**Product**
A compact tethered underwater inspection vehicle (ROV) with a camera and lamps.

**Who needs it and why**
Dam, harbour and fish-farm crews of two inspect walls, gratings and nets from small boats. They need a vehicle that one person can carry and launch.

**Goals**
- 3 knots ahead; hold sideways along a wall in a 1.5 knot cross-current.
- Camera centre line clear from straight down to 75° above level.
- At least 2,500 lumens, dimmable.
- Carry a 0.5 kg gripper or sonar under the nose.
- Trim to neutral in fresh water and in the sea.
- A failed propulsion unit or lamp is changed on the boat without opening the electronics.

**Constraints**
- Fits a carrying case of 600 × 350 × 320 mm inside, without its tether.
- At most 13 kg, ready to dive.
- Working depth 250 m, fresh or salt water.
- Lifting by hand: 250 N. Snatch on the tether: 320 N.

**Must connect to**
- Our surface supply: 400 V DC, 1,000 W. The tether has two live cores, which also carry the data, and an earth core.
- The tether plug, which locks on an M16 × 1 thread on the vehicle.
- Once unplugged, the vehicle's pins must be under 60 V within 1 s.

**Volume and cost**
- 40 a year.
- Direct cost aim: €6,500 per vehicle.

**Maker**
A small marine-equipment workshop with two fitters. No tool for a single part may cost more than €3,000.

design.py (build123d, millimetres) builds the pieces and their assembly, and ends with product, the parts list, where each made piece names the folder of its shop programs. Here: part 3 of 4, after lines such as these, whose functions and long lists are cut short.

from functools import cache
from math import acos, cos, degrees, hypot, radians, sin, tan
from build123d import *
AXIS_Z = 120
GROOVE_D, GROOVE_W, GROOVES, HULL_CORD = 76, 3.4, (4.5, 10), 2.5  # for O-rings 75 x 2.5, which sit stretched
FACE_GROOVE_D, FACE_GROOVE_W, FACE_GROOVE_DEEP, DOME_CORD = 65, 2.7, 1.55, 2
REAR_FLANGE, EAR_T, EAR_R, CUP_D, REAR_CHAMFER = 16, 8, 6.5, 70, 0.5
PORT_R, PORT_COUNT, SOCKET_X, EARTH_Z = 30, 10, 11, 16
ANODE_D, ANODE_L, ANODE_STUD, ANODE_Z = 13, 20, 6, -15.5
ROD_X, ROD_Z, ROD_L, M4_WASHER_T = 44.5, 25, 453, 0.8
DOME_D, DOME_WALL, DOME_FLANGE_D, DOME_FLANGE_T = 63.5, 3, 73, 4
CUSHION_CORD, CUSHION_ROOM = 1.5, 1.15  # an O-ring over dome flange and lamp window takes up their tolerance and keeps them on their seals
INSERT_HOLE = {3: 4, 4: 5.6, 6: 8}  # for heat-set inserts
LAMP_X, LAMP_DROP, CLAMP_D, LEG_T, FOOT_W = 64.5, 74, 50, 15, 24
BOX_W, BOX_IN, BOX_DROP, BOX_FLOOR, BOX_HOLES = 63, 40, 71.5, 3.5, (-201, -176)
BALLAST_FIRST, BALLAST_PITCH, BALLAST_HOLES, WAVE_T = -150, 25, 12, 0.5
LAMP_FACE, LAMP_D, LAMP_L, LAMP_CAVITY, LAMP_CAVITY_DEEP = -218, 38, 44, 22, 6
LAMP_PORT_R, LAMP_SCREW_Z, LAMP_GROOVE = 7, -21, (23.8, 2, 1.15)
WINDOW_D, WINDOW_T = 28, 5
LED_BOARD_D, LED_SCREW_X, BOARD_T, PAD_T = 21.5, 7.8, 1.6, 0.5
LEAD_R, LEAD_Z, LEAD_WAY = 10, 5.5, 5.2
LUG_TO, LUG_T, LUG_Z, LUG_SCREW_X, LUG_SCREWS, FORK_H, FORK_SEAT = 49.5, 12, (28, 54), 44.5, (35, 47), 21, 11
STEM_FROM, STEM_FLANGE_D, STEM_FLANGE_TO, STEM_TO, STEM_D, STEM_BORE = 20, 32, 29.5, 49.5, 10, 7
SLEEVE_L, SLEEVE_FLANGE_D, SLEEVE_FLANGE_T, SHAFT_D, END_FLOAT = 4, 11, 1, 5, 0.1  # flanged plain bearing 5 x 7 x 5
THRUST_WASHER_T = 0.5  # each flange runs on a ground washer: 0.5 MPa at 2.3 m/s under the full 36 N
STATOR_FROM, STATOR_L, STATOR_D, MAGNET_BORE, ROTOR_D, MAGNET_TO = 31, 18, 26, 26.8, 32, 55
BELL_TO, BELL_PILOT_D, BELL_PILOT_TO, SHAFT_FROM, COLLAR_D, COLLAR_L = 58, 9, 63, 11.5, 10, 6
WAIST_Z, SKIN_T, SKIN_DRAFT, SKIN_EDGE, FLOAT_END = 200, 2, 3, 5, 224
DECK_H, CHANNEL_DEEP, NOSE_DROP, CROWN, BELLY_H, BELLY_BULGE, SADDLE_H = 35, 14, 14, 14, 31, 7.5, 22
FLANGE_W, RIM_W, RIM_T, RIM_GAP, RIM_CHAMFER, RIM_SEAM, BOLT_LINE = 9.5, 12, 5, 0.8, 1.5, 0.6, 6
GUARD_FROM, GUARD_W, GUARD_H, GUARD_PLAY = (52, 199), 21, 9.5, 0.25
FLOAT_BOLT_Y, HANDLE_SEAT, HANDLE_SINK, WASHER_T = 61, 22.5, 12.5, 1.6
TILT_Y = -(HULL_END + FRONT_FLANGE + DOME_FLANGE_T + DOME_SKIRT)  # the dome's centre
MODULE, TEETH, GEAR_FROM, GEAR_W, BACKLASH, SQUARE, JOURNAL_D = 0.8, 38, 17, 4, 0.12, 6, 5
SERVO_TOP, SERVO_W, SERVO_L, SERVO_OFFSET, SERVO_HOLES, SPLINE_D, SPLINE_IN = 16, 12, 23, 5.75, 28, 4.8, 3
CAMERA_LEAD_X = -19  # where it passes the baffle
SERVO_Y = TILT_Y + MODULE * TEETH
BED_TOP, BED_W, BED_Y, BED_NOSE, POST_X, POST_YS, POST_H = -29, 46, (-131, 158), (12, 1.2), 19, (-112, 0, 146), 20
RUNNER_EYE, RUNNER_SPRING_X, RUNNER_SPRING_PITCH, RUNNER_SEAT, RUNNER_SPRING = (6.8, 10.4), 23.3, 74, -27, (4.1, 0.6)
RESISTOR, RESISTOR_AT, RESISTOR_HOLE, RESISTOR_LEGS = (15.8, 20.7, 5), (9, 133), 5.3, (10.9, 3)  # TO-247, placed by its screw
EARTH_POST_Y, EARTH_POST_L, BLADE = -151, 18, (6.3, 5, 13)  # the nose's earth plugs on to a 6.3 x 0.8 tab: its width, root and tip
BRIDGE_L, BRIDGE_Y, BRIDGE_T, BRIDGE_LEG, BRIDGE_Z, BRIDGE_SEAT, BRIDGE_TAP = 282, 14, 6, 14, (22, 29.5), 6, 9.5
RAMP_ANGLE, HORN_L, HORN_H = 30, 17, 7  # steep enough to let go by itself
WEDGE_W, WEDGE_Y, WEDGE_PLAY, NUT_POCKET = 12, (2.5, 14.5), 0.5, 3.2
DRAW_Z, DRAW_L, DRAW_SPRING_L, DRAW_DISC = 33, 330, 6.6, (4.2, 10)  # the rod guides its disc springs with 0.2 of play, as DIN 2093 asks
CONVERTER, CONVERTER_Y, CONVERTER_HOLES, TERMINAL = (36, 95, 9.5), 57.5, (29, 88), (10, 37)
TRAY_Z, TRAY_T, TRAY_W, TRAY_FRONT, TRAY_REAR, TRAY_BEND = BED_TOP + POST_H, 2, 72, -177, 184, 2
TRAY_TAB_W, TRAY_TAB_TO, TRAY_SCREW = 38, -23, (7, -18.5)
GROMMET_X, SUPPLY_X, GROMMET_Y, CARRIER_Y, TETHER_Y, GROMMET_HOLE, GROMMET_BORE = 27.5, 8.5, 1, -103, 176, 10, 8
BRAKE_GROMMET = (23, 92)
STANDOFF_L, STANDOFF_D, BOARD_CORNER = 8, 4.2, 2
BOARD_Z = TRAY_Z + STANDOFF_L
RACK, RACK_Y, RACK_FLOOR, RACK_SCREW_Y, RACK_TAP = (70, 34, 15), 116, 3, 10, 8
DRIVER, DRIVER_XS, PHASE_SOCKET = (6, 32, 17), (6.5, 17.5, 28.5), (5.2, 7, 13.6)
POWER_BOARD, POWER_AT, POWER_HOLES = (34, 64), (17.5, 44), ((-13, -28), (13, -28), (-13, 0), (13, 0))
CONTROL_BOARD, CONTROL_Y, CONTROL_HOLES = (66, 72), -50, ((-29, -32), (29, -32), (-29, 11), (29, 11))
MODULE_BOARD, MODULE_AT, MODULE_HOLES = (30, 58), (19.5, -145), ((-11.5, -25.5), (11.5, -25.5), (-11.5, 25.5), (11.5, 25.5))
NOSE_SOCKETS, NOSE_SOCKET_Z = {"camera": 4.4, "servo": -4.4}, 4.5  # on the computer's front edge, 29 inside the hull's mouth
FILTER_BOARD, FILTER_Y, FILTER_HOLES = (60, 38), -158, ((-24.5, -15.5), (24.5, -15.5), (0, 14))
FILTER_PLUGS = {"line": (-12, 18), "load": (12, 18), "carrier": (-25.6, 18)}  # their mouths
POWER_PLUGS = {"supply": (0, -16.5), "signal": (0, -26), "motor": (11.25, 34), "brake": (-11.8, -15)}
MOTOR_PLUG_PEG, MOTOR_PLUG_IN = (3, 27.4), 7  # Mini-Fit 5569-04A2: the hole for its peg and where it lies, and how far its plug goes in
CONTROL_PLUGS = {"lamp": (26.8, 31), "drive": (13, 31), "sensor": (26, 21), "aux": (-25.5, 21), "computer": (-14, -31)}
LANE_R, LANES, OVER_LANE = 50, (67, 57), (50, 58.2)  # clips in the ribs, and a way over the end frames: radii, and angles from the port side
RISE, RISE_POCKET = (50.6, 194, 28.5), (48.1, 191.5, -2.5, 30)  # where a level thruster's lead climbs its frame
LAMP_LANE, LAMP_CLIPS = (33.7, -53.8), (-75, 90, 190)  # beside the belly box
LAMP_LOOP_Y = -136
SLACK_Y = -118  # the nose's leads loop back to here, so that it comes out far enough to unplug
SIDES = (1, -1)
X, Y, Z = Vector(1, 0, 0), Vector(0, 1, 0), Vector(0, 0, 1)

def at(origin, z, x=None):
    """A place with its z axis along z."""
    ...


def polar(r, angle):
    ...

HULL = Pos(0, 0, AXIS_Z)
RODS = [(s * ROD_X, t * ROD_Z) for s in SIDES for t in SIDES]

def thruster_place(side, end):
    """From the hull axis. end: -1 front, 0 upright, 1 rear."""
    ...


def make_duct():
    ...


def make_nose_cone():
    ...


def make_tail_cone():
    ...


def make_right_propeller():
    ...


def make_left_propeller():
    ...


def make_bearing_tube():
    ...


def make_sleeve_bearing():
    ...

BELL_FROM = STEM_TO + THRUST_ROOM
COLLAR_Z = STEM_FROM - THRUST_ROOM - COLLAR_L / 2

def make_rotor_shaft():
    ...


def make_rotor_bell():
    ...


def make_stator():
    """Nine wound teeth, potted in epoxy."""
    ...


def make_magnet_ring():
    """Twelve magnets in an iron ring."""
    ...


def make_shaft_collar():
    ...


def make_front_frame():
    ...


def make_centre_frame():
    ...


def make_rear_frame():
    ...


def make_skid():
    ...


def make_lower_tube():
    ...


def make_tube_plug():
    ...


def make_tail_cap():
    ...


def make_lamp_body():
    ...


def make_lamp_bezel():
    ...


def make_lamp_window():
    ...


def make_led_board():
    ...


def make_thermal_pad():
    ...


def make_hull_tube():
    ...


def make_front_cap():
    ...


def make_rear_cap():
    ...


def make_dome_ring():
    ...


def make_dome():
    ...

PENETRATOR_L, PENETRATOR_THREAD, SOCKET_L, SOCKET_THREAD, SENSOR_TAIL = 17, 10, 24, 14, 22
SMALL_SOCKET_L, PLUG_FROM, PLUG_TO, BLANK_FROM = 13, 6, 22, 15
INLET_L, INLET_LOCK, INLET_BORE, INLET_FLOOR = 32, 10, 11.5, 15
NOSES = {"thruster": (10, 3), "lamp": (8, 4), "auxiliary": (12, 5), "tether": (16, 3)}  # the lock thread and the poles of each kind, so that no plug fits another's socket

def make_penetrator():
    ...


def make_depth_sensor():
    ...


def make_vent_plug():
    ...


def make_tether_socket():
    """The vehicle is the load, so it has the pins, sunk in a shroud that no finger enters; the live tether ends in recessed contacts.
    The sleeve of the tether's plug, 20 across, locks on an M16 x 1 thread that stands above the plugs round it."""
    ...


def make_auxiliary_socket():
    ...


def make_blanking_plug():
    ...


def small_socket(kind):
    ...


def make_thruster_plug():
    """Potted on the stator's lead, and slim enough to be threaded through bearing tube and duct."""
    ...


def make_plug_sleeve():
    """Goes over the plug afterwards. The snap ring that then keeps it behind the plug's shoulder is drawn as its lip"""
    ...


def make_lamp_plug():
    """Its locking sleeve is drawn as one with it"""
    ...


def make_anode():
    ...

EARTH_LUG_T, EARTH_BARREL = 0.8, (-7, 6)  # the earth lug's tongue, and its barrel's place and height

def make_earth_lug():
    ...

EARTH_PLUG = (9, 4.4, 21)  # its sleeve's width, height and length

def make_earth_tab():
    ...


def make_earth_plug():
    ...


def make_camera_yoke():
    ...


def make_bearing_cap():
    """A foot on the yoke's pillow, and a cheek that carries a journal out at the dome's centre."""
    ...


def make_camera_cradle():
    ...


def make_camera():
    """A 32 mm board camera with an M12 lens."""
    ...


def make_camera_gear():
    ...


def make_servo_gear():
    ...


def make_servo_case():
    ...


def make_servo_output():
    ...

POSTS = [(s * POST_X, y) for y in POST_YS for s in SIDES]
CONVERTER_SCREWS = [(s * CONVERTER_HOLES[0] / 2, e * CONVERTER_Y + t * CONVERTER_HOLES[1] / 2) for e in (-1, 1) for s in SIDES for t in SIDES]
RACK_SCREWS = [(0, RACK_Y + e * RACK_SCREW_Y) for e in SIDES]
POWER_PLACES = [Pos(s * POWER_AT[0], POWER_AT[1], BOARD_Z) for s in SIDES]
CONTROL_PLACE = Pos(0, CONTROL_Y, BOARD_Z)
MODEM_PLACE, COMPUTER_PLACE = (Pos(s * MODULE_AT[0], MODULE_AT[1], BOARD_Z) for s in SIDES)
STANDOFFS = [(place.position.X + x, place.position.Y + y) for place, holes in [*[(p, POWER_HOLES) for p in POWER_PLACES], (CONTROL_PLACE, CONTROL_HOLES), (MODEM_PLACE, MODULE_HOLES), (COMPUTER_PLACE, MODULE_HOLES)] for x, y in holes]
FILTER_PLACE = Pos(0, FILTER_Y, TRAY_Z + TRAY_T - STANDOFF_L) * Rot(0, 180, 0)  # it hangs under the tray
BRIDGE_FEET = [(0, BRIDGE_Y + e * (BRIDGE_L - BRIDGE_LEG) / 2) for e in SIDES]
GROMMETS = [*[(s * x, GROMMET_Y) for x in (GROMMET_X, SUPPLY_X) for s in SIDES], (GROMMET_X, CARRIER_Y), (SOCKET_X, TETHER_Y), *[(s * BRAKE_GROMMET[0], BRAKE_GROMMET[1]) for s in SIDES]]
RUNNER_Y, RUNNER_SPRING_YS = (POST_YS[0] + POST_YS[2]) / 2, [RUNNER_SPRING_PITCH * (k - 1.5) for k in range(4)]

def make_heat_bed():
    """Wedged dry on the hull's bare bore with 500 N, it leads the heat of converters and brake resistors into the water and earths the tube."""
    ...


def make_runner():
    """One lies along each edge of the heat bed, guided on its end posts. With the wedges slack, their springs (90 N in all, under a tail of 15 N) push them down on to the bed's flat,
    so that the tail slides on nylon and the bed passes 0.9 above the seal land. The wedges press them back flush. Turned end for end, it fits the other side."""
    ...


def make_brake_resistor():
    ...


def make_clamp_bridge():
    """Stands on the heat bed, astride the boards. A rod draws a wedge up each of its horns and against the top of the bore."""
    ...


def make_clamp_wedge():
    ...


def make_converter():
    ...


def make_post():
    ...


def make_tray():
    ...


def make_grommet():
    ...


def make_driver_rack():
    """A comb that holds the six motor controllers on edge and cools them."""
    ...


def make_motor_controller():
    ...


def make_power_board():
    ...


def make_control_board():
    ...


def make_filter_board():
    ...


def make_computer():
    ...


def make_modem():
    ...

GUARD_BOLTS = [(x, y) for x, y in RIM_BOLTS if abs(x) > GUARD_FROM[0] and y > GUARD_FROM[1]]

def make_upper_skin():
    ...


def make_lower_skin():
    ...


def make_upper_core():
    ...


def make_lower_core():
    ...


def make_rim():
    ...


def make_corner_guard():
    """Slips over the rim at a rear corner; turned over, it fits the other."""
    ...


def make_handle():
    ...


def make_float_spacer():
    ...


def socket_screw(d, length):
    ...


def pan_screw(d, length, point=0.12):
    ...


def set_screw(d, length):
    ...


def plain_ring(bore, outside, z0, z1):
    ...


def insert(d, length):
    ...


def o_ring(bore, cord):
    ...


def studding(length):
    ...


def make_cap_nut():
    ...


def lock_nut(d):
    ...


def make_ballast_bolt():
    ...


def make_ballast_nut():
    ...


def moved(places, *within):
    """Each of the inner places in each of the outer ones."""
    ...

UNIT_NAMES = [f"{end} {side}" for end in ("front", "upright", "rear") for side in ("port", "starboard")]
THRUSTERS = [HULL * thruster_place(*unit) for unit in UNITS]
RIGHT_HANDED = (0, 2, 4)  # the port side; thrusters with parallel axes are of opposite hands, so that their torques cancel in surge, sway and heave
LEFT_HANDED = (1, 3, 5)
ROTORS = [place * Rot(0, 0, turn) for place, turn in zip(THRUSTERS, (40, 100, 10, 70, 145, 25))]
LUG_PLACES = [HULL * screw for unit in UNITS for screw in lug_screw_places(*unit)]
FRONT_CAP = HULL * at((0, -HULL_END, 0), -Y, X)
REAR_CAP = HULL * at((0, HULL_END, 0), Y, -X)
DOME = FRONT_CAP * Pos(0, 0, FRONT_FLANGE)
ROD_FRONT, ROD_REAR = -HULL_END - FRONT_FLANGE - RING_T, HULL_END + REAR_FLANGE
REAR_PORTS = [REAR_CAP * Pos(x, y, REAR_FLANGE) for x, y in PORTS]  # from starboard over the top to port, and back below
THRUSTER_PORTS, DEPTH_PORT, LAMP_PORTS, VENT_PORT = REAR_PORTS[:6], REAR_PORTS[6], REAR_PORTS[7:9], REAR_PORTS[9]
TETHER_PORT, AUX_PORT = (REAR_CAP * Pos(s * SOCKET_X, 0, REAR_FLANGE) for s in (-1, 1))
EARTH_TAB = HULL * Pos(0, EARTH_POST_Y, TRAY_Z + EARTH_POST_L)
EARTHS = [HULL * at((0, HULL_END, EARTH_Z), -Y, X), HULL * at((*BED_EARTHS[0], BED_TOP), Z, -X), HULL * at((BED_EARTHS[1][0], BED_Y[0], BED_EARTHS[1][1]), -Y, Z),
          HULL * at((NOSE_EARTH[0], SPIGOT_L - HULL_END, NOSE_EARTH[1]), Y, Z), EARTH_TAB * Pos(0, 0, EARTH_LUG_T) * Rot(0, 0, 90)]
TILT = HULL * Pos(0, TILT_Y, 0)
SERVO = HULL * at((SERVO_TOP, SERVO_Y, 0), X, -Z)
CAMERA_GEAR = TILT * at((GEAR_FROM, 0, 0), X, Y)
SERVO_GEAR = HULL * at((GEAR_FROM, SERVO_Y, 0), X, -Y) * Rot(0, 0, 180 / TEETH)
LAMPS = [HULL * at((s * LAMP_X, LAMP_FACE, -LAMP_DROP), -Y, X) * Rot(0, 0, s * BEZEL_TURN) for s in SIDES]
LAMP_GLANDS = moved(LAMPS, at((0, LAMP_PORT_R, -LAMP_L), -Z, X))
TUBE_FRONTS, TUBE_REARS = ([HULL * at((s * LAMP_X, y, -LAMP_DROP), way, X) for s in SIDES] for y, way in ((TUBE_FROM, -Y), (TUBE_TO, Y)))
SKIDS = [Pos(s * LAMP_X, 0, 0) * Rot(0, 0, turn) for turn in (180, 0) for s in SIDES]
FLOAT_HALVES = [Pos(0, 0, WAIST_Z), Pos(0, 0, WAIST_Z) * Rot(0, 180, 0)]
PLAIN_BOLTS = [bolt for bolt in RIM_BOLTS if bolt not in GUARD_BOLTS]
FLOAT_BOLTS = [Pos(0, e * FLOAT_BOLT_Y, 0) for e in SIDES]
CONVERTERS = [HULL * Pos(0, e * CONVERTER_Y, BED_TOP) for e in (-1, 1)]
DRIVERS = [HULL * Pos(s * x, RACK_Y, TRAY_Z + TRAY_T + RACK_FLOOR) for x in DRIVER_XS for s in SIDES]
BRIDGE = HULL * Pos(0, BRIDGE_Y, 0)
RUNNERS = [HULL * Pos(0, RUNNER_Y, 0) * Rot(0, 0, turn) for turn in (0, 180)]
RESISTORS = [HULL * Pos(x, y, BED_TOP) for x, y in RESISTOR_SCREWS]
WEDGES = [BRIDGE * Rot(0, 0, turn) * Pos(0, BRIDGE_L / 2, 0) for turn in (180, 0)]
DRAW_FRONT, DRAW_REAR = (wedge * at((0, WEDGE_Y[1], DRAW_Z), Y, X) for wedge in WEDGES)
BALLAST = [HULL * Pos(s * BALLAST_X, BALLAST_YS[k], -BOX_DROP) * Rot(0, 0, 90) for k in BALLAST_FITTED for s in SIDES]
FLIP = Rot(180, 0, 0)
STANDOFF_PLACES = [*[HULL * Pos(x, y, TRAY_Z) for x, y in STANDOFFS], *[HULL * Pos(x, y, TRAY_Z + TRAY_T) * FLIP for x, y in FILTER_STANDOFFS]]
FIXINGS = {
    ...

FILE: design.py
    "Rim bolt": [Pos(x, y, WAIST_Z + RIM_T) for x, y in PLAIN_BOLTS],
    "Guard bolt": [Pos(x, y, WAIST_Z + GUARD_H) for x, y in GUARD_BOLTS],
    "Rim nut": [Pos(x, y, WAIST_Z - low) * FLIP for bolts, low in ((PLAIN_BOLTS, RIM_T), (GUARD_BOLTS, GUARD_H)) for x, y in bolts],
    "Float washer": moved(FLOAT_BOLTS, Pos(0, 0, WAIST_Z + DECK_H + HANDLE_SEAT)),
    "Float bolt": moved(FLOAT_BOLTS, Pos(0, 0, WAIST_Z + DECK_H + HANDLE_SEAT + WASHER_T)),
    "Float insert": moved(FLOAT_BOLTS, Pos(0, 0, WAIST_Z - SADDLE_H)),
    "Tray screw": moved([REAR_CAP], *[Pos(s * TRAY_SCREW[0], TRAY_SCREW[1], -TRAY_T) * FLIP for s in SIDES]),
    "Earth screw": moved(EARTHS, Pos(0, 0, EARTH_LUG_T)),
    "Converter screw": [HULL * Pos(x, y, BED_TOP + CONVERTER[2]) for x, y in CONVERTER_SCREWS],
    "Resistor screw": moved(RESISTORS, Pos(0, 0, RESISTOR[2])),
    "Runner spring": moved(RUNNERS, *[Pos(RUNNER_SPRING_X, y, RUNNER_SEAT) for y in RUNNER_SPRING_YS]),
    "Post": [HULL * Pos(x, y, BED_TOP) for x, y in POSTS],
    "Post screw": [HULL * Pos(x, y, TRAY_Z + TRAY_T) for x, y in POSTS],
    "Rack screw": [HULL * Pos(x, y, TRAY_Z) * FLIP for x, y in RACK_SCREWS],
    "Board screw": [*[HULL * Pos(x, y, BOARD_Z + BOARD_T) for x, y in STANDOFFS], *[HULL * FILTER_PLACE * Pos(x, y, BOARD_T) for x, y in FILTER_HOLES]],
    "Bridge screw": [HULL * Pos(x, y, BED_TOP - BRIDGE_SEAT) * FLIP for x, y in BRIDGE_FEET],
    "Draw spring": [DRAW_FRONT],
    "Draw nut": [DRAW_FRONT * Pos(0, 0, DRAW_SPRING_L), DRAW_REAR * Pos(0, 0, -NUT_POCKET)],
    "Ballast washer": moved(BALLAST, FLIP),
    "Ballast bolt": moved(BALLAST, FLIP * Pos(0, 0, WAVE_T)),
    "Penetrator": LAMP_GLANDS,
    "Thruster socket": THRUSTER_PORTS,
    "Thruster plug": THRUSTER_PORTS,
    "Plug sleeve": THRUSTER_PORTS,
    "Lamp socket": LAMP_PORTS,
    "Lamp plug": LAMP_PORTS,
    "Depth sensor": [DEPTH_PORT],
    "Vent plug": [VENT_PORT],
    "Tether socket": [TETHER_PORT],
    "Auxiliary socket": [AUX_PORT],
    "Blanking plug": [AUX_PORT],
    "Anode": [REAR_CAP * Pos(0, ANODE_Z, REAR_FLANGE)],
}


def copies(places, piece):
    return [place * piece for place in places]


# ======================================================================== cables
def cable(d, corners, finish="black rubber", bodies=None):
    """A cable from the hull axis through these corners, each rounded to a little over three diameters."""
    points = [Vector(p) + Z * AXIS_Z for p in corners]
    ways = [(b - a).normalized() for a, b in zip(points, points[1:])]
    through = [(points[0], ways[0])]
    for corner, before, after in zip(points[1:], ways, ways[1:]):
        turn, r = radians(before.get_angle(after)), 3.15 * d
        if turn > 0.01:
            inward = (after - before * cos(turn)).normalized()
            start, steps = corner - before * r * tan(turn / 2), int(turn / 0.8) + 1
            through += [(start + before * r * sin(a) + inward * r * (1 - cos(a)), before * cos(a) + inward * sin(a)) for a in [turn * k / steps for k in range(steps + 1)]]
    through.append((points[-1], ways[-1]))
    through = [t for k, t in enumerate(through) if not k or (t[0] - through[k - 1][0]).length > 0.3]
    return {"d": d, "finish": finish, "through": [[bodies[min(k, len(bodies) - 1)] if bodies else "frame", list(p), list(way)] for k, (p, way) in enumerate(through)]}


def sided(side, corners):
    return [(side * x, y, z) for x, y, z in corners]


def on_hull(angle, y, r=LANE_R):
    x, z = polar(r, angle)
    return x, y, z


def to_plug(x, z, port, flare=1):
    """The loop behind the rear cap, from a lane along the hull to the plug at the angle port."""
    back = ROD_REAR + PLUG_TO
    turn = back + 13
    return [(x, ROD_REAR - 4, z), (flare * x, back - 3, flare * z), (flare * x, turn, flare * z), on_hull(port, turn, PORT_R), on_hull(port, back, PORT_R)]


def from_socket(port, to=180):
    return [on_hull(port, ROD_REAR - PENETRATOR_THREAD, PORT_R), on_hull(port, to, PORT_R)]


def phase_leads():
    """From the thrusters' sockets to the motor controllers'."""
    y, z = RACK_Y + DRIVER[1] / 2 + PHASE_SOCKET[1], TRAY_Z + TRAY_T + RACK_FLOOR + DRIVER[2] / 2
    return [[*from_socket(port, 190), (x + aside, 164, z), (x, 150, z), (x, y, z)] for port, x, aside in zip((72, 36, 0), DRIVER_XS, (2, 0, 0))]


def from_stator(end, reach):
    place = thruster_place(1, end)
    return [tuple((place * Pos(x, 0, z)).position) for x, z in ((LEAD_R, STATOR_FROM), (LEAD_R, LEAD_Z), (reach, LEAD_Z))]


def thruster_cables():
    """Each is threaded with its bare plug through the bearing tube's flange, the pod's bore and the duct's slot as its thruster is built, and laid into the open clips from outside."""
    x, y, z = RISE
    over = lambda along: on_hull(OVER_LANE[0], along, OVER_LANE[1])
    rise = lambda end: [*from_stator(end, 37.5), (x, end * y, 0), (x, end * y, z), over(end * y)]
    return [
        [*rise(-1), over(-146), on_hull(LANES[0], -100), *to_plug(*polar(LANE_R, LANES[0]), 72, 1.12)],
        [*from_stator(0, 57), on_hull(42, 14, 48.5), on_hull(LANES[1], 40), *to_plug(*polar(LANE_R, LANES[1]), 36, 1.04)],
        [*rise(1), *to_plug(*polar(*OVER_LANE[::-1]), 0)],
    ]


UNDER_TRAY, PLUG_Z = TRAY_Z - 6, BOARD_Z + BOARD_T + 6


def control_plug(name, side=1):
    return side * CONTROL_PLUGS[name][0], CONTROL_Y + CONTROL_PLUGS[name][1], PLUG_Z


def through_grommet(x, top, plug):
    """Up through the tray, and over to a plug of the control board."""
    return [(x, GROMMET_Y, UNDER_TRAY), (x, GROMMET_Y, top), (*control_plug(plug)[:2], top), control_plug(plug)]


def lamp_cable():
    x, y, z = (LAMPS[0] * Pos(0, LAMP_PORT_R, PAD_T - LAMP_CAVITY_DEEP)).position - Z * AXIS_Z
    return [(x, y, z), (x, LAMP_LOOP_Y, z), (LAMP_X, LAMP_LOOP_Y + 3, -40), (LAMP_LANE[0], LAMP_LOOP_Y + 40, LAMP_LANE[1]), *to_plug(*LAMP_LANE, -72)]


def arch(start, end, top):
    """From one upright plug over to another."""
    return [start, (*start[:2], top), (*end[:2], top), end]


def brake_leads(side):
    """From a brake resistor's legs, up between two motor plugs, and over to its power board."""
    (x, y), (gx, gy), (px, py), leads = RESISTOR_AT, BRAKE_GROMMET, POWER_PLUGS["brake"], []
    leg_y, leg_z = y + RESISTOR_HOLE - RESISTOR[1] - RESISTOR_LEGS[1], BED_TOP + RESISTOR[2] / 2
    for step, colour in ((1, "red"), (-1, "blue")):
        leg, turn, under, over = x + step * RESISTOR_LEGS[0] / 2, leg_y - 5.5, UNDER_TRAY - 0.6 - step, 23 - step
        plug = (side * POWER_AT[0] + px, POWER_AT[1] + py + 2.5 * step)
        way = [(leg, leg_y, leg_z), (leg, turn, leg_z), (gx - 2, turn, under), (gx, gy - step, under), (gx, gy - step, over)]
        leads.append(cable(1.6, [*sided(side, way), (*plug, over), (*plug, PLUG_Z + 2)], f"{colour} plastic"))
    return leads


def low_voltage_leads():
    deck, driver_z, stud_z = BOARD_Z + BOARD_T, BOARD_Z + BOARD_T + 5, BED_TOP + CONVERTER[2] + 2.5
    power = lambda name, side, z=PLUG_Z: (side * POWER_AT[0], POWER_AT[1] + POWER_PLUGS[name][1], z)
    near = CONVERTER_Y - TERMINAL[1]
    leads = []
    for s in SIDES:
        for x in DRIVER_XS:
            for d, dx, dz, colour in ((2, -1.5, -2, "red"), (2, 1.5, 2, "black"), (1.2, -1.5, 2, "white")):  # 24 V, return and throttle
                leads.append(cable(d, [(s * x + dx, y, driver_z + dz) for y in (RACK_Y - DRIVER[1] / 2, POWER_AT[1] + POWER_PLUGS["motor"][1] - MOTOR_PLUG_IN)], f"{colour} plastic"))
        px, py, pz = power("supply", s, deck + 16)
        for step, colour in ((1, "red"), (-1, "black")):  # from a converter to its power board
            x = s * SUPPLY_X + 1.7 * step
            leads.append(cable(3, [(x, s * near, stud_z), (x, GROMMET_Y, stud_z), (x, GROMMET_Y, 27), (px + 3.6 * step, py, 27), (px + 3.6 * step, py, pz)], f"{colour} plastic"))
        leads.append(cable(2.5, arch(power("signal", s), control_plug("drive", s), 15), "grey plastic"))
        leads += [cable(3, sided(s, corners), "black plastic") for corners in phase_leads()]
        leads.append(cable(3, sided(s, [*from_socket(-72, 192), (GROMMET_X, 172, UNDER_TRAY), (GROMMET_X, 40, UNDER_TRAY), (GROMMET_X - 1.6, 20, UNDER_TRAY), *through_grommet(GROMMET_X - 1.6, 16.5, "lamp")]), "grey plastic"))
        leads += brake_leads(s)
    px, _, pz = on_hull(-36, 0, PORT_R)
    x = GROMMET_X + 2
    leads.append(cable(2.5, [(px, ROD_REAR - SENSOR_TAIL, pz), (px, 192, pz), (x + 1, 180, UNDER_TRAY), (x + 1, 40, UNDER_TRAY), (x, 20, UNDER_TRAY), *through_grommet(x, 21, "sensor")], "grey plastic"))
    aux = control_plug("aux")
    leads.append(cable(2.5, [*sided(-1, [(SOCKET_X, ROD_REAR - SOCKET_THREAD, 0), (SOCKET_X, 190, 0), (13, 160, 16), (11, 60, 32), (11, -6, 32)]), (*aux[:2], 23), aux], "grey plastic"))
    link = MODULE_AT[0] - 12
    leads.append(cable(1.6, arch((link, MODULE_AT[1] - 14.5, BOARD_Z + 7), (-link, MODULE_AT[1] - 14.5, BOARD_Z + 7), 16), "grey plastic"))  # Ethernet and 5 V
    leads.append(cable(2, arch(control_plug("computer"), (-MODULE_AT[0], MODULE_AT[1] + 25, BOARD_Z + 7), 14), "grey plastic"))
    servo_x, (x, y, z) = SERVO_TOP - 25.5, nose_socket("servo")
    for step, colour in ((-2, "orange"), (0, "red"), (2, "brown")):  # pulse, 5 V and return
        out = [(servo_x + step, v, w) for v, w in ((SERVO_Y + SERVO_W / 2, 2), (y - 12, 2), (y - 12, 22), (SLACK_Y + 10 + step, 22))]
        leads.append(cable(1.2, [*out, *[(x - step, v, w) for v, w in ((SLACK_Y + 10 + step, 22), (y - 8, 22), (y - 8, z), (y, z))]], f"{colour} plastic"))
    return leads


def nose_socket(name):
    return tuple((COMPUTER_PLACE * Pos(NOSE_SOCKETS[name], 1.5 - MODULE_BOARD[1] / 2, NOSE_SOCKET_Z)).position)


def tether_leads():
    """The 400 V pair, its carrier, and the earth."""
    stud_z, far, socket_y, between = BED_TOP + CONVERTER[2] + 2.5, CONVERTER_Y + TERMINAL[1], ROD_REAR - SOCKET_THREAD, TRAY_Z - 3.3
    line, load, carrier = ((FILTER_PLACE * Pos(*FILTER_PLUGS[name], BOARD_T + high)).position for name, high in (("line", 2.2), ("load", 2.2), ("carrier", 2.5)))
    down = lambda x: [(x, socket_y, 0), (x, TETHER_Y + 4.6, 0), (x, TETHER_Y - 4.6, 2 * TRAY_Z + TRAY_T)]
    cap, bed_rear, bed_front, nose, tab = ((lug * Pos(0, *EARTH_BARREL)).position - Z * AXIS_Z for lug in EARTHS)
    onward = [(0, far - 8, stud_z), (0, far - 16, stud_z), (0, far - 36, TRAY_Z - 3)]
    coupler, plug = (MODULE_AT[0], MODULE_AT[1] + 22, BOARD_Z + 9), (EARTH_TAB * Pos(0, -BLADE[1] - EARTH_PLUG[2], EARTH_LUG_T / 2)).position - Z * AXIS_Z
    beside, ahead, behind = GROMMET_X - 2, plug.Y - 5.3, nose.Y + 14
    return [
        cable(3.2, [*down(SOCKET_X + 0.8), (14, 158, 2 * TRAY_Z + TRAY_T), (14, 128, between), (14, -102, between), (line.X, -120, line.Z), line]),
        cable(3.2, [load, (load.X, -120, load.Z), (-TERMINAL[0], -108, stud_z), (-TERMINAL[0], -far, stud_z)]),
        cable(3.2, [*onward, *[(x, -y, z) for x, y, z in onward[::-1]]]),  # from the front converter on to the rear one
        cable(1.6, [carrier, (GROMMET_X, CARRIER_Y, carrier.Z), (GROMMET_X, CARRIER_Y, 16), (*coupler[:2], 16), coupler], "grey plastic"),
        cable(1.6, [(SOCKET_X - 2.5, socket_y, 3), (SOCKET_X - 2.5, 188, 3), (0, 188, cap.Z), cap], "green plastic"),
        cable(1.6, [*down(SOCKET_X - 2.4), (bed_rear.X, bed_rear.Y, 2 * TRAY_Z + TRAY_T), bed_rear], "green plastic"),
        cable(1.6, [bed_front, (bed_front.X, bed_front.Y - 7, bed_front.Z), (20, bed_front.Y - 7, -19), (beside, -114, -16.5), (beside, CARRIER_Y, -16.5), (beside, CARRIER_Y, 20), (tab.X, tab.Y, 22), tab], "green plastic"),
        cable(1.6, [plug, (0, ahead, plug.Z), (6, ahead, 27), (9, SLACK_Y, 27), (20, SLACK_Y, 27), (18, ahead + 1, 27), (4, ahead + 1, -30), (4, behind, -32), (nose.X, behind, nose.Z), nose], "green plastic"),  # slack, to draw the nose
    ]


def camera_lead():
    """Leaves the cradle beside its hub and winds on to it with the tilt, drawing on a slack loop behind the baffle."""
    x, y, z = nose_socket("camera")
    corners = [(-5, TILT_Y, 0), (-5, TILT_Y + 8, 0), *[(CAMERA_LEAD_X, v, w) for v, w in ((TILT_Y + 8, 0), (TILT_Y + 40, 0), (TILT_Y + 48, 28), (SLACK_Y, 28))],
               (x, SLACK_Y, 17), (x, y - 8, 17), (x, y - 8, z), (x, y, z)]
    return cable(1.6, corners, bodies=["camera"] * 5 + ["frame"])


# ======================================================================== order of assembly
def numbered(name, *numbers):
    return [f"{name}-{n}" for n in numbers]


def put(what, way=None, travel=30):
    what = [what] if isinstance(what, str) else what
    return {"put": what} if way is None else {"put": what, "from": list(way), "travel": travel}


def fix(name, *numbers, travel=30):
    """Steps that put in these fixings (all, if none is named), each along its own axis."""
    ways = {}
    for n in numbers or range(1, len(FIXINGS[name]) + 1):
        ways.setdefault(tuple(round(v, 6) for v in Plane(FIXINGS[name][n - 1]).z_dir), []).append(f"{name}-{n}")
    return [put(names, way, travel) for way, names in ways.items()]


def propeller_name(k):
    return f"Right propeller-{RIGHT_HANDED.index(k) + 1}" if k in RIGHT_HANDED else f"Left propeller-{LEFT_HANDED.index(k) + 1}"


def thruster_steps(k):
    n, down = k + 1, Plane(THRUSTERS[k]).z_dir
    pair = (2 * n - 1, 2 * n)
    return [
        {"group": f"rotor {n}", "steps": [put(f"Rotor bell-{n}"), put(f"Rotor shaft-{n}", -down, 55), put(f"Thrust washer-{pair[1]}", -down, 45), put(f"Magnet ring-{n}", -down, 50)]},
        {"group": f"motor {n}", "steps": [put(f"Bearing tube-{n}"), put(f"Stator-{n}", down), put(f"Sleeve bearing-{pair[0]}", -down, 12), put(f"Sleeve bearing-{pair[1]}", down, 12),
                                          put(f"@rotor {n}", down, 50), put(f"Thrust washer-{pair[0]}", -down, 12), put(f"Shaft collar-{n}", -down, 12), *fix("Collar screw", n, travel=20)]},
        {"group": f"thruster {n}", "steps": [put(f"Duct-{n}"), put(f"@motor {n}", down, 65), put(f"Nose cone-{n}", -down), *fix("Nose screw", *pair, travel=55),
                                             put(propeller_name(k), down, 45), put(f"Tail cone-{n}", down), *fix("Tail screw", *pair, travel=45)]},
    ]


def frame_group(name, first, inserts):
    """A frame takes its inserts and nuts, then its two thrusters."""
    screws, outward = range(2 * first + 1, 2 * first + 5), {k + 1: -Plane(THRUSTERS[k]).x_dir for k in (first, first + 1)}
    return {"group": name.lower(), "steps": [put(f"{name}-1"), *inserts, *[put(numbered("Lug nut", 2 * n - 1, 2 * n), way, 100) for n, way in outward.items()],
                                             *[put(f"@thruster {n}", way, 70) for n, way in outward.items()], *fix("Lug screw", *screws, travel=45)]}


def lamp_group(n):
    return {"group": f"lamp {n}", "steps": [put(f"Lamp body-{n}"), put(f"Port ring-{10 + n}", Y, 10), *fix("Penetrator", n), put(f"Thermal pad-{n}", -Y, 15), put(f"LED board-{n}", -Y, 15), *fix("LED screw", 2 * n - 1, 2 * n),
                                            put(f"Window ring-{n}", -Y, 10), put(f"Lamp window-{n}", -Y, 10), put(f"Window cushion-{n}", -Y, 10), put(f"Lamp bezel-{n}", -Y, 15),
                                            *fix("Bezel screw", *range(6 * n - 5, 6 * n + 1))]}


def assembly_order():
    every = lambda name, count: numbered(name, *range(1, count + 1))
    standoffs = every("Standoff", len(STANDOFF_PLACES))
    return [
        *[step for k in range(6) for step in thruster_steps(k)],
        frame_group("Front frame", 0, [*fix("Tab insert"), *fix("Skid insert", 2, 4)]),
        frame_group("Centre frame", 2, [*fix("Float insert"), *fix("Skid insert", 1, 3, 5, 7)]),
        frame_group("Rear frame", 4, [*fix("Clamp insert", travel=10), *fix("Skid insert", 6, 8)]),
        {"group": "cradle", "steps": [put("Camera cradle-1"), put("Camera gear-1", X, 15), *fix("Cradle screw"), put("Camera-1", -Y), *fix("Camera screw"),
                                      put("Bearing cap-1", X, 10), put("Bearing cap-2", -X, 10)]},
        {"group": "servo", "steps": [put(["Servo case-1", "Servo output-1"]), put("Servo gear-1", X, 15), *fix("Gear screw")]},
        {"group": "tilt unit", "steps": [put("Camera yoke-1"), put("@servo", Y), *fix("Servo screw"), put("@cradle", -Y), *fix("Pillow screw")]},
        {"group": "nose", "steps": [put("Front cap-1"), put(numbered("Hull ring", 1, 2), Y, 20), put("@tilt unit", Y, 75), *fix("Yoke screw"), put("Earth lug-4", Y), *fix("Earth screw", 4)]},
        {"group": "power bed", "steps": [put("Heat bed-1"), put(every("Converter", 2), Z), *fix("Converter screw"), put(every("Brake resistor", 2), Z), *fix("Resistor screw"), *fix("Post"),
                                         put("Earth lug-2", Z), put("Earth lug-3", -Y), *fix("Earth screw", 2, 3), put(every("Runner", 2), Z), *fix("Runner spring")]},
        {"group": "clamp", "steps": [put("Clamp bridge-1"), *[put(f"Clamp wedge-{n}", (0, e * cos(radians(RAMP_ANGLE)), -sin(radians(RAMP_ANGLE))), 25) for n, e in ((1, -1), (2, 1))],
                                     put("Draw rod-1", -Y, DRAW_L + 10), *fix("Draw spring"), *fix("Draw nut")]},
        {"group": "tray", "steps": [put("Tray-1"), put(standoffs[:len(STANDOFFS)], -Z, 15), put("Earth post-1", -Z, 25), put(standoffs[len(STANDOFFS):], Z, 15), put(every("Grommet", len(GROMMETS)), Z, 10),
                                    put("Driver rack-1", Z), *fix("Rack screw"), put(every("Motor controller", 6), Z)]},
        {"group": "tail", "steps": [put("Rear cap-1"), put(numbered("Hull ring", 3, 4), -Y, 20), put(every("Port ring", 10) + every("Socket ring", 2), Y, 10),
                                    *fix("Thruster socket"), *fix("Lamp socket"), *fix("Depth sensor"), *fix("Vent plug"), *fix("Tether socket"), *fix("Auxiliary socket"), *fix("Anode"),
                                    put("Earth lug-1", -Y), *fix("Earth screw", 1),
                                    put("@tray", -Y), *fix("Tray screw"), put("@power bed", -Z), *fix("Post screw"),
                                    put([*every("Power board", 2), "Control board-1", "Computer-1", "Modem-1"], Z), put("Filter board-1", -Z), *fix("Board screw"),
                                    put("Earth tab-1", Z), put("Earth lug-5", Z), *fix("Earth screw", 5), put("@clamp", Z, 60), *fix("Bridge screw")]},
        *[lamp_group(n) for n in (1, 2)],
        *[{"group": f"lower tube {n}", "steps": [put(f"Lower tube-{n}"), put(f"Tube plug-{n}", -Y), put(f"Tail cap-{n}", Y)]} for n in (1, 2)],
        {"group": "float", "steps": [put("Rim-2"), put("Lower skin-1", Z, 50), put("Lower core-1", Z, 40), put(every("Float spacer", 2), Z, 40), put("Upper core-1", Z, 70), put("Upper skin-1", Z, 70), put("Rim-1", Z, 60),
                                     *[put(f"Corner guard-{n}", (X * s + Y).normalized(), 40) for n, s in zip((1, 2), SIDES)], *fix("Rim bolt"), *fix("Guard bolt"), *fix("Rim nut", travel=12)]},
        put("@centre frame"), put(every("Ballast nut", len(BALLAST)), Y, 330), *fix("Ballast washer"), *fix("Ballast bolt"), put("Hull tube-1", Y, 400),
        put("@front frame", -Y, 130), put("@rear frame", Y, 80), *[put(f"Skid-{n}", -Z) for n in (1, 2, 3, 4)], *fix("Skid screw"), put(every("Tie rod", 4), Y, 500),
        # The tail is wired and tested on the bench, and slides in on its runners with its wedges slack. The front draw nut is then run down until its stack of springs is 6.6 long.
        # The nose's earth, camera and servo leads are long enough to be plugged in with the nose 110 out, and it is then pushed home.
        # For service the float and the dome ring stay on. The vent plug, the cap nuts and the tab screw come off, two levers in opposite windows of the frame draw the nose, and its three leads are unplugged.
        # The tail follows, levered likewise, once its draw nut is slack and the plugs are off the rear cap.
        put("@tail", Y, 430), put("Earth plug-1", -Y, 40), put("@nose", -Y, 110),
        put("Dome seal-1", -Y, 50), put("Dome-1", -Y, 50), put("Dome cushion-1", -Y, 50), put("Dome ring-1", -Y, 50), *fix("Ring washer", travel=45), *fix("Ring screw", travel=55),
        *fix("Tab screw"), *fix("Rod washer", travel=45), *fix("Cap nut", travel=45),
        *[put(f"@lamp {n}", -Y, 110) for n in (1, 2)], *fix("Lamp screw"), *[put(f"@lower tube {n}", Y, 390) for n in (1, 2)], *fix("Clamp screw"),
        *fix("Thruster plug"), *fix("Plug sleeve"), *fix("Lamp plug"), *fix("Blanking plug"),
        put("@float", Z, 60), put("Handle-1", Z, 30), *fix("Float washer"), *fix("Float bolt", travel=110),
    ]


def made(name, material, finish, **more):
    return {name: {"folder": name.lower().replace(" ", "_"), "material": material, "finish": finish, **more}}


def thread(d, pitch, start, end, male=False):
    return {"male": male, "d": d, "pitch": pitch, "from": list(start), "to": list(end)}


if __name__ == "__main__":
    assembly = Compound(children=[
        HULL * at((0, 0, 0), Y, X) * make_hull_tube(),  # Hull tube-1
        FRONT_CAP * make_front_cap(),  # Front cap-1
        REAR_CAP * make_rear_cap(),  # Rear cap-1
        *copies(moved([FRONT_CAP, REAR_CAP], *[Pos(0, 0, -z) for z in GROOVES]), o_ring(GROOVE_D, HULL_CORD)),  # Hull ring
        DOME * Pos(0, 0, DOME_CORD / 2 - FACE_GROOVE_DEEP) * o_ring(FACE_GROOVE_D, DOME_CORD),  # Dome seal-1
        DOME * make_dome(),  # Dome-1
        DOME * Pos(0, 0, DOME_FLANGE_T + CUSHION_ROOM / 2) * o_ring(DOME_FLANGE_D - 2 * CUSHION_CORD, CUSHION_CORD),  # Dome cushion-1
        DOME * make_dome_ring(),  # Dome ring-1
        *copies(FIXINGS["Ring washer"], plain_ring(4.3, 9, 0, M4_WASHER_T)),  # Ring washer
        *copies(FIXINGS["Ring screw"], pan_screw(4, 14)),  # Ring screw
        *copies(FIXINGS["Tab screw"], pan_screw(3, 10)),  # Tab screw
        *copies(FIXINGS["Tab insert"], insert(3, 6)),  # Tab insert

        *copies([HULL * at((x, (ROD_FRONT + ROD_REAR + ROD_L) / 2, z), Y, X) for x, z in RODS], studding(ROD_L)),  # Tie rod
        *copies(FIXINGS["Rod washer"], plain_ring(4.3, 9, 0, M4_WASHER_T)),  # Rod washer
        *copies(FIXINGS["Cap nut"], make_cap_nut()),  # Cap nut
        *copies(FIXINGS["Penetrator"], make_penetrator()),  # Penetrator
        *copies(FIXINGS["Depth sensor"], make_depth_sensor()),  # Depth sensor
        *copies(FIXINGS["Vent plug"], make_vent_plug()),  # Vent plug
        *copies(FIXINGS["Tether socket"], make_tether_socket()),  # Tether socket
        *copies(FIXINGS["Auxiliary socket"], make_auxiliary_socket()),  # Auxiliary socket
        *copies(FIXINGS["Blanking plug"], make_blanking_plug()),  # Blanking plug
        *copies(FIXINGS["Thruster socket"], small_socket("thruster")),  # Thruster socket
        *copies(FIXINGS["Thruster plug"], make_thruster_plug()),  # Thruster plug
        *copies(FIXINGS["Plug sleeve"], make_plug_sleeve()),  # Plug sleeve
        *copies(FIXINGS["Lamp socket"], small_socket("lamp")),  # Lamp socket
        *copies(FIXINGS["Lamp plug"], make_lamp_plug()),  # Lamp plug
        *copies(FIXINGS["Anode"], make_anode()),  # Anode
        *copies(moved(REAR_PORTS + LAMP_GLANDS, Pos(0, 0, 0.58)), o_ring(9, 1.5)),  # Port ring
        *copies(moved([TETHER_PORT, AUX_PORT], Pos(0, 0, 0.58)), o_ring(13, 1.5)),  # Socket ring
        HULL * make_front_frame(),  # Front frame-1
        HULL * make_centre_frame(),  # Centre frame-1
        HULL * make_rear_frame(),  # Rear frame-1
        *copies(FIXINGS["Ballast bolt"], make_ballast_bolt()),  # Ballast bolt
        *copies(FIXINGS["Ballast washer"], plain_ring(13, 24, 0, WAVE_T)),  # Ballast washer
        *copies(moved(BALLAST, Pos(0, 0, BOX_FLOOR)), make_ballast_nut()),  # Ballast nut
        *copies(THRUSTERS, make_duct()),  # Duct
        *copies(THRUSTERS, make_nose_cone()),  # Nose cone
        *copies(THRUSTERS, make_bearing_tube()),  # Bearing tube
        *copies(moved(THRUSTERS, Pos(0, 0, STEM_FROM), Pos(0, 0, STEM_TO) * FLIP), make_sleeve_bearing()),  # Sleeve bearing
        *copies(moved(ROTORS, Pos(0, 0, COLLAR_Z + COLLAR_L / 2), Pos(0, 0, BELL_FROM) * FLIP), plain_ring(SHAFT_D + 0.05, SLEEVE_FLANGE_D, 0, THRUST_WASHER_T)),  # Thrust washer
        *copies(THRUSTERS, make_stator()),  # Stator
        *copies(ROTORS, make_magnet_ring()),  # Magnet ring
        *copies(ROTORS, make_rotor_bell()),  # Rotor bell
        *copies(ROTORS, make_rotor_shaft()),  # Rotor shaft
        *copies(moved(ROTORS, Pos(0, 0, COLLAR_Z)), make_shaft_collar()),  # Shaft collar
        *copies(FIXINGS["Collar screw"], set_screw(3, 3)),  # Collar screw
        *copies([ROTORS[k] for k in RIGHT_HANDED], make_right_propeller()),  # Right propeller
        *copies([ROTORS[k] for k in LEFT_HANDED], make_left_propeller()),  # Left propeller
        *copies(ROTORS, make_tail_cone()),  # Tail cone
        *copies(FIXINGS["Nose screw"], socket_screw(3, 25)),  # Nose screw
        *copies(FIXINGS["Tail screw"], socket_screw(3, 16)),  # Tail screw
        *copies(FIXINGS["Lug screw"], socket_screw(4, 30)),  # Lug screw
        *copies(moved(LUG_PLACES, Pos(0, 0, -FORK_SEAT) * FLIP), lock_nut(4)),  # Lug nut
        TILT * make_camera_yoke(),  # Camera yoke-1
        *copies([TILT, TILT * Rot(0, 180, 0)], make_bearing_cap()),  # Bearing cap
        TILT * make_camera_cradle(),  # Camera cradle-1
        TILT * make_camera(),  # Camera-1
        CAMERA_GEAR * make_camera_gear(),  # Camera gear-1
        SERVO_GEAR * make_servo_gear(),  # Servo gear-1
        SERVO * make_servo_case(),  # Servo case-1
        SERVO * make_servo_output(),  # Servo output-1
        *copies(FIXINGS["Yoke screw"], socket_screw(3, 10)),  # Yoke screw
        *copies(FIXINGS["Camera screw"], pan_screw(2.2, 6.5, 0.8)),  # Camera screw
        *copies(FIXINGS["Cradle screw"], pan_screw(2.2, 9.5, 0.8)),  # Cradle screw
        *copies(FIXINGS["Pillow screw"], pan_screw(2.2, 9.5, 0.8)),  # Pillow screw
        *copies(FIXINGS["Servo screw"], pan_screw(2.2, 6.5, 0.8)),  # Servo screw
        *copies(FIXINGS["Gear screw"], pan_screw(2, 6)),  # Gear screw
        HULL * make_tray(),  # Tray-1
        *copies([HULL * Pos(x, y, TRAY_Z) for x, y in GROMMETS], make_grommet()),  # Grommet
        HULL * make_heat_bed(),  # Heat bed-1
        *copies(RUNNERS, make_runner()),  # Runner
        *copies(FIXINGS["Runner spring"], plain_ring(RUNNER_SPRING[0] - 2 * RUNNER_SPRING[1], RUNNER_SPRING[0], 0, TRAY_Z - RUNNER_SEAT)),  # Runner spring
        *copies(RESISTORS, make_brake_resistor()),  # Brake resistor
        *copies(FIXINGS["Resistor screw"], socket_screw(3, 10)),  # Resistor screw
        BRIDGE * make_clamp_bridge(),  # Clamp bridge-1
        *copies(FIXINGS["Bridge screw"], socket_screw(3, 14)),  # Bridge screw
        *copies(WEDGES, make_clamp_wedge()),  # Clamp wedge
        DRAW_REAR * Pos(0, 0, 3.5) * studding(DRAW_L),  # Draw rod-1
        *copies(FIXINGS["Draw spring"], plain_ring(*DRAW_DISC, 0, DRAW_SPRING_L)),  # Draw spring
        *copies(FIXINGS["Draw nut"], lock_nut(4)),  # Draw nut
        *copies(CONVERTERS, make_converter()),  # Converter
        HULL * Pos(0, RACK_Y, TRAY_Z + TRAY_T) * make_driver_rack(),  # Driver rack-1
        *copies(DRIVERS, make_motor_controller()),  # Motor controller
        *copies(moved([HULL], *POWER_PLACES), make_power_board()),  # Power board
        HULL * CONTROL_PLACE * make_control_board(),  # Control board-1
        HULL * FILTER_PLACE * make_filter_board(),  # Filter board-1
        HULL * COMPUTER_PLACE * make_computer(),  # Computer-1
        HULL * MODEM_PLACE * make_modem(),  # Modem-1
        *copies(STANDOFF_PLACES, plain_ring(2.5, STANDOFF_D, 0, STANDOFF_L)),  # Standoff
        *copies(FIXINGS["Post"], make_post()),  # Post
        *copies(FIXINGS["Post screw"], pan_screw(3, 8)),  # Post screw
        *copies(FIXINGS["Tray screw"], socket_screw(3, 8)),  # Tray screw
        *copies(EARTHS, make_earth_lug()),  # Earth lug
        HULL * Pos(0, EARTH_POST_Y, TRAY_Z) * plain_ring(3, STANDOFF_D, 0, EARTH_POST_L),  # Earth post-1
        EARTH_TAB * make_earth_tab(),  # Earth tab-1
        EARTH_TAB * make_earth_plug(),  # Earth plug-1
        *copies(FIXINGS["Earth screw"], pan_screw(3, 6)),  # Earth screw
        *copies(FIXINGS["Rack screw"], pan_screw(3, 8)),  # Rack screw
        *copies(FIXINGS["Converter screw"], socket_screw(3, 14)),  # Converter screw
        *copies(FIXINGS["Board screw"], pan_screw(2.5, 6)),  # Board screw
        *copies(LAMPS, make_lamp_body()),  # Lamp body
        *copies(LAMPS, make_lamp_bezel()),  # Lamp bezel
        *copies(LAMPS, make_lamp_window()),  # Lamp window
        *copies(moved(LAMPS, Pos(0, 0, 0.75 - LAMP_GROOVE[2])), o_ring(24, 1.5)),  # Window ring
        *copies(moved(LAMPS, Pos(0, 0, WINDOW_T + CUSHION_ROOM / 2)), o_ring(WINDOW_D - 2 * CUSHION_CORD, CUSHION_CORD)),  # Window cushion
        *copies(moved(LAMPS, Pos(0, 0, -LAMP_CAVITY_DEEP)), make_thermal_pad()),  # Thermal pad
        *copies(moved(LAMPS, Pos(0, 0, PAD_T - LAMP_CAVITY_DEEP)), make_led_board()),  # LED board
        *copies(FIXINGS["LED screw"], socket_screw(2, 6)),  # LED screw
        *copies(FIXINGS["Bezel screw"], socket_screw(2, 14)),  # Bezel screw
        *copies(FIXINGS["Lamp screw"], socket_screw(3, 14)),  # Lamp screw
        *copies(moved(TUBE_FRONTS, FLIP), make_lower_tube()),  # Lower tube
        *copies(TUBE_FRONTS, make_tube_plug()),  # Tube plug
        *copies(TUBE_REARS, make_tail_cap()),  # Tail cap
        *copies(FIXINGS["Clamp screw"], socket_screw(3, 22)),  # Clamp screw
        *copies(FIXINGS["Clamp insert"], plain_ring(3, INSERT_HOLE[3], -6, 0)),  # Clamp insert
        *copies(SKIDS, make_skid()),  # Skid
        *copies(FIXINGS["Skid screw"], socket_screw(4, 14)),  # Skid screw
        *copies(FIXINGS["Skid insert"], insert(4, 8)),  # Skid insert
        FLOAT_HALVES[0] * make_upper_skin(),  # Upper skin-1
        FLOAT_HALVES[1] * make_lower_skin(),  # Lower skin-1
        FLOAT_HALVES[0] * make_upper_core(),  # Upper core-1
        FLOAT_HALVES[1] * make_lower_core(),  # Lower core-1
        *copies(FLOAT_HALVES, make_rim()),  # Rim
        *copies(FLOAT_HALVES, make_corner_guard()),  # Corner guard
        *copies(FIXINGS["Rim bolt"], pan_screw(3, 16)),  # Rim bolt
        *copies(FIXINGS["Guard bolt"], pan_screw(3, 25)),  # Guard bolt
        *copies(FIXINGS["Rim nut"], lock_nut(3)),  # Rim nut
        *copies(moved(FLOAT_BOLTS, Pos(0, 0, WAIST_Z - SADDLE_H)), make_float_spacer()),  # Float spacer
        Pos(0, 0, WAIST_Z + DECK_H) * make_handle(),  # Handle-1
        *copies(FIXINGS["Float washer"], plain_ring(6.4, 12, 0, WASHER_T)),  # Float washer
        *copies(FIXINGS["Float bolt"], socket_screw(6, 90)),  # Float bolt
        *copies(FIXINGS["Float insert"], insert(6, 10)),  # Float insert
    ])

    ALUMINIUM, ANODISED, NYLON, BLACK, YELLOW = "aluminium 6061-T6", "#222224 anodised", "#2e2e30 plastic", "#1e1e20 plastic", "#f7a600 plastic"
    A4 = {"material": "stainless steel 316", "finish": "stainless steel"}
    MOTOR = "frameless outrunner motor 2618, flooded, 24 V 150 W, 260 rpm/V"
    SERVO_NAME = "micro servo 270 degrees, metal gears, 5 V, 0.35 N m"
    M8 = [thread(8, 1.25, (0, 0, 0), (0, 0, -PENETRATOR_THREAD), True)]
    M12 = [thread(12, 1.5, (0, 0, 0), (0, 0, -SOCKET_THREAD), True)]
    SIX = range(1, 7)
    lock = lambda kind, start, end, male=False: [thread(NOSES[kind][0], 1, (0, 0, start), (0, 0, end), male)]
    heat_set = lambda d, pitch, length, grams: {"bought": f"heat-set insert M{d} x {length}, for a hole of {INSERT_HOLE[d]}", **A4, "grams": grams, "threads": [thread(d, pitch, (0, 0, 0), (0, 0, -length))]}

    product = {
        "name": "Compact inspection ROV",
        "yearly": 40,
        "pieces": {
            **{k: v for name in ("Hull tube", "Front cap", "Rear cap", "Dome ring", "Lamp body", "Lamp bezel", "Tube plug", "Tail cap", "Rotor bell") for k, v in made(name, ALUMINIUM, ANODISED).items()},
            **{k: v for name in ("Front frame", "Centre frame", "Rear frame", "Duct", "Nose cone", "Tail cone", "Right propeller", "Left propeller", "Corner guard", "Camera yoke", "Camera cradle", "Bearing cap", "Clamp wedge", "Runner")
               for k, v in made(name, "PA12", NYLON).items()},
            **made("Lower tube", ALUMINIUM, "#45404c anodised"),
            **made("Heat bed", ALUMINIUM, "aluminium"),
            **made("Clamp bridge", ALUMINIUM, "aluminium"),
            **made("Driver rack", ALUMINIUM, "aluminium"),
            **made("Tray", "aluminium 5052-H32", "aluminium"),
            **made("Bearing tube", "stainless steel 316", "stainless steel"),
            **made("Rotor shaft", "stainless steel 316", "stainless steel"),
            **made("Float spacer", "stainless steel 316", "stainless steel"),
            **made("Camera gear", "acetal (POM)", BLACK),
            **made("Servo gear", "acetal (POM)", BLACK),
            **made("Skid", "HDPE", NYLON),
            **made("Rim", "HDPE", BLACK),
            **made("Handle", "HDPE", NYLON),
            **made("Upper skin", "ASA", YELLOW),
            **made("Lower skin", "ASA", YELLOW),
            **made("Upper core", "foam", "#d9cfa8 plastic"),
            **made("Lower core", "foam", "#d9cfa8 plastic"),
            **made("Control board", "FR4", "green"),
            **made("Power board", "FR4", "green"),
            **made("Filter board", "FR4", "green"),
            **made("LED board", "FR4", "white"),
            "Dome": {"bought": "flanged acrylic dome port 2.5 inch with a 7 skirt, 3 wall", "material": "acrylic", "finish": "clear", "grams": 33},
            "Lamp window": {"bought": "toughened frosted glass window 28 x 5", "material": "glass", "finish": "#c4d2de plastic", "grams": 7.7},
            "Thermal pad": {"bought": "die-cut thermal pad 0.5 thick, 6 W/mK", "material": "silicone", "finish": "grey rubber", "grams": 0.5},
            "Grommet": {"bought": "open grommet 8 in a hole of 10, for 2 mm sheet", "material": "rubber NBR", "finish": "black rubber", "grams": 0.4},
            "Earth lug": {"bought": "toothed ring terminal M3, crimped, 1 mm2", "material": "copper", "finish": "aluminium", "grams": 0.6},
            "Earth tab": {"bought": "blade terminal 6.3 x 0.8 with an M3 eye, tinned", "material": "brass C260", "finish": "aluminium", "grams": 0.6},
            "Earth plug": {"bought": "locking blade receptacle 6.3 x 0.8 in a sleeve, crimped, 1 mm2", "material": "brass C260", "finish": "green plastic", "grams": 1.2},
            "Sleeve bearing": {"bought": "flanged plain bearing 5 x 7 x 5, flange 11 x 1, bearing-grade PEEK with carbon fibre and PTFE, for running under water, PV 1.3 dry", "finish": "black plastic", "grams": 0.25},
            "Thrust washer": {"bought": "thrust washer 5 x 11 x 0.5, ground to Ra 0.2", **A4, "grams": 0.3},
            "Brake resistor": {"bought": "thick-film power resistor TO-247, insulated, 1.5 ohm 100 W, 15 J in 30 ms", "finish": "black plastic", "grams": 3.5},
            "Runner spring": {"bought": "compression spring 0.6 x 4.1, 14 coils, 24 free, 11 N at 18", "material": "stainless spring steel 301", "finish": "stainless steel", "grams": 0.4},
            "Stator": {"bought": MOTOR, "finish": "black plastic", "grams": 48},
            "Magnet ring": {"bought": MOTOR, "finish": "blackened steel", "grams": 41},
            "Shaft collar": {"bought": "shaft collar DIN 705 A 5", **A4, "grams": 3, "threads": [thread(3, 0.5, (0, COLLAR_D / 2, 0), (0, SHAFT_D / 2, 0))]},
            "Camera": {"bought": "board camera 1080p USB, 32 x 32, M12 lens of 120 degrees, 5 V 1 W", "finish": "#26262a plastic", "grams": 14},
            "Servo case": {"bought": SERVO_NAME, "finish": "black plastic", "grams": 13},
            "Servo output": {"bought": SERVO_NAME, "finish": "brass", "grams": 1, "threads": [thread(2, 0.4, (0, 0, GEAR_FROM - SERVO_TOP + SPLINE_IN), (0, 0, -2))]},
            "Converter": {"bought": "isolated DC-DC converter, chassis mount, 400 V to 24 V 600 W, 1 uF at its input", "finish": "#50545a paint", "grams": 140},
            "Motor controller": {"bought": "sensorless brushless motor controller, reversing, 24 V 20 A, current limit set to 7.5 A", "finish": "blue plastic", "grams": 11},
            "Computer": {"bought": "Linux computer module with video encoder, 32 GB, 5 V 3 W", "finish": "green plastic", "grams": 18},
            "Modem": {"bought": "power-line Ethernet modem module, 5 V 2 W", "finish": "green plastic", "grams": 16},
            "Post": {"bought": "hexagon spacer M3 x 20, male-female", "material": "aluminium 6061-T6", "finish": "aluminium", "grams": 1.4,
                     "threads": [thread(3, 0.5, (0, 0, 0), (0, 0, -4), True), thread(3, 0.5, (0, 0, POST_H), (0, 0, POST_H - 8))]},
            "Penetrator": {"bought": "compression cable gland (penetrator) M8 for cable of 3 to 4 mm, 95 bar", "material": ALUMINIUM, "finish": ANODISED, "grams": 5, "threads": M8},
            "Depth sensor": {"bought": "pressure and temperature sensor M8, 50 bar, I2C", "material": ALUMINIUM, "finish": ANODISED, "grams": 7, "threads": M8},
            "Vent plug": {"bought": "vacuum test plug M8", "material": ALUMINIUM, "finish": ANODISED, "grams": 6, "threads": M8},
            "Tether socket": {"bought": "subsea bulkhead inlet M12 with an M16 x 1 lock thread, 3 shrouded pins, earth first, 600 V 5 A", "finish": "black plastic", "grams": 32,
                              "threads": M12 + lock("tether", INLET_L, INLET_L - INLET_LOCK, True)},
            "Auxiliary socket": {"bought": "subsea bulkhead socket M12, 5 poles, 15 V and RS485", "finish": "black plastic", "grams": 22, "threads": M12 + lock("auxiliary", SOCKET_L, BLANK_FROM - 2, True)},
            "Blanking plug": {"bought": "subsea dummy plug, 5 poles, with locking sleeve", "finish": "black plastic", "grams": 4, "threads": lock("auxiliary", BLANK_FROM, SOCKET_L)},
            **{f"{kind.title()} socket": {"bought": f"subsea bulkhead socket M8, {NOSES[kind][1]} poles, {amps} A, 60 bar", "material": ALUMINIUM, "finish": ANODISED, "grams": 6,
                                          "threads": M8 + lock(kind, SMALL_SOCKET_L, 5, True)} for kind, amps in (("thruster", 10), ("lamp", 3))},
            "Thruster plug": {"bought": "subsea cable plug 7.2 across, 3 poles, 10 A, 60 bar, potted on its lead", "finish": "black plastic", "grams": 2},
            "Plug sleeve": {"bought": "locking sleeve M10 x 1 with its snap ring", "finish": "black plastic", "grams": 1, "threads": lock("thruster", PLUG_FROM, SMALL_SOCKET_L)},
            "Lamp plug": {"bought": "subsea cable plug, 4 poles, 3 A, 60 bar, potted on its lead", "finish": "black plastic", "grams": 4, "threads": lock("lamp", PLUG_FROM, SMALL_SOCKET_L)},
            "Anode": {"bought": "zinc anode 13 x 20 with an M4 stud", "material": "zinc", "finish": "zinc", "grams": 17, "threads": [thread(4, 0.7, (0, 0, 0), (0, 0, -ANODE_STUD), True)]},
            "Draw spring": {"bought": "disc springs 10 x 4.2 x 0.6, nine in series: 7.65 free, 320 N at 6.6", "material": "spring steel", "finish": "blackened steel", "grams": 2.7},
            "Tab insert": heat_set(3, 0.5, 6, 0.3),
            "Skid insert": heat_set(4, 0.7, 8, 0.9),
            "Float insert": heat_set(6, 1, 10, 2),
            **{name: {"bought": size, "material": "rubber NBR"} for name, size in {
                "Hull ring": "ORING 75x2.5", "Dome seal": "ORING 65x2", "Window ring": "ORING 24x1.5", "Port ring": "ORING 9x1.5", "Socket ring": "ORING 13x1.5",
                "Dome cushion": "ORING 70x1.5", "Window cushion": "ORING 25x1.5"}.items()},
            "Clamp insert": {"bought": "INSERT M3x6"},
            "Standoff": {"bought": "STANDOFF M2.5x8"},
            "Earth post": {"bought": f"STANDOFF M3x{EARTH_POST_L}"},
            **{name: {"bought": size, **A4} for name, size in {
                "Ring screw": "ISO7045 M4x14", "Ring washer": "ISO7089 M4", "Tab screw": "ISO7045 M3x10", "Tie rod": f"ROD M4x{ROD_L}", "Rod washer": "ISO7089 M4", "Cap nut": "DIN1587 M4", "Collar screw": "ISO4026 M3x3",
                "Nose screw": "ISO4762 M3x25", "Tail screw": "ISO4762 M3x16", "Lug screw": "ISO4762 M4x30", "Yoke screw": "ISO4762 M3x10", "Camera screw": "TAPPING 2.2x6.5",
                "Cradle screw": "TAPPING 2.2x9.5", "Pillow screw": "TAPPING 2.2x9.5", "Servo screw": "TAPPING 2.2x6.5", "Gear screw": "ISO7045 M2x6", "Post screw": "ISO7045 M3x8", "Tray screw": "ISO4762 M3x8",
                "Earth screw": "ISO7045 M3x6", "Rack screw": "ISO7045 M3x8", "Converter screw": "ISO4762 M3x14", "Board screw": "ISO7045 M2.5x6", "LED screw": "ISO4762 M2x6", "Bezel screw": "ISO4762 M2x14",
                "Lamp screw": "ISO4762 M3x14", "Clamp screw": "ISO4762 M3x22", "Skid screw": "ISO4762 M4x14", "Rim bolt": "ISO7045 M3x16", "Guard bolt": "ISO7045 M3x25",
                "Rim nut": "ISO10511 M3", "Float washer": "ISO7089 M6", "Float bolt": "ISO4762 M6x90",
                "Bridge screw": "ISO4762 M3x14", "Draw rod": f"ROD M4x{DRAW_L}", "Draw nut": "ISO10511 M4", "Ballast bolt": "ISO4017 M12x16", "Ballast nut": "ISO4032 M12",
                "Ballast washer": "DIN137 M12", "Lug nut": "ISO10511 M4", "Resistor screw": "ISO4762 M3x10"}.items()},
        },
        "bodies": {
            "frame": ["Hull tube-1"],
            **{f"{UNIT_NAMES[n - 1]} rotor": [propeller_name(n - 1), *[f"{name}-{n}" for name in ("Rotor bell", "Rotor shaft", "Magnet ring", "Shaft collar", "Collar screw", "Tail cone")],
                                              *numbered("Tail screw", 2 * n - 1, 2 * n), *numbered("Thrust washer", 2 * n - 1, 2 * n)] for n in SIX},
            "camera": ["Camera cradle-1", "Camera-1", "Camera gear-1", *numbered("Cradle screw", 1, 2), *numbered("Camera screw", 1, 2, 3, 4)],
            "servo horn": ["Servo output-1", "Servo gear-1", "Gear screw-1"],
        },
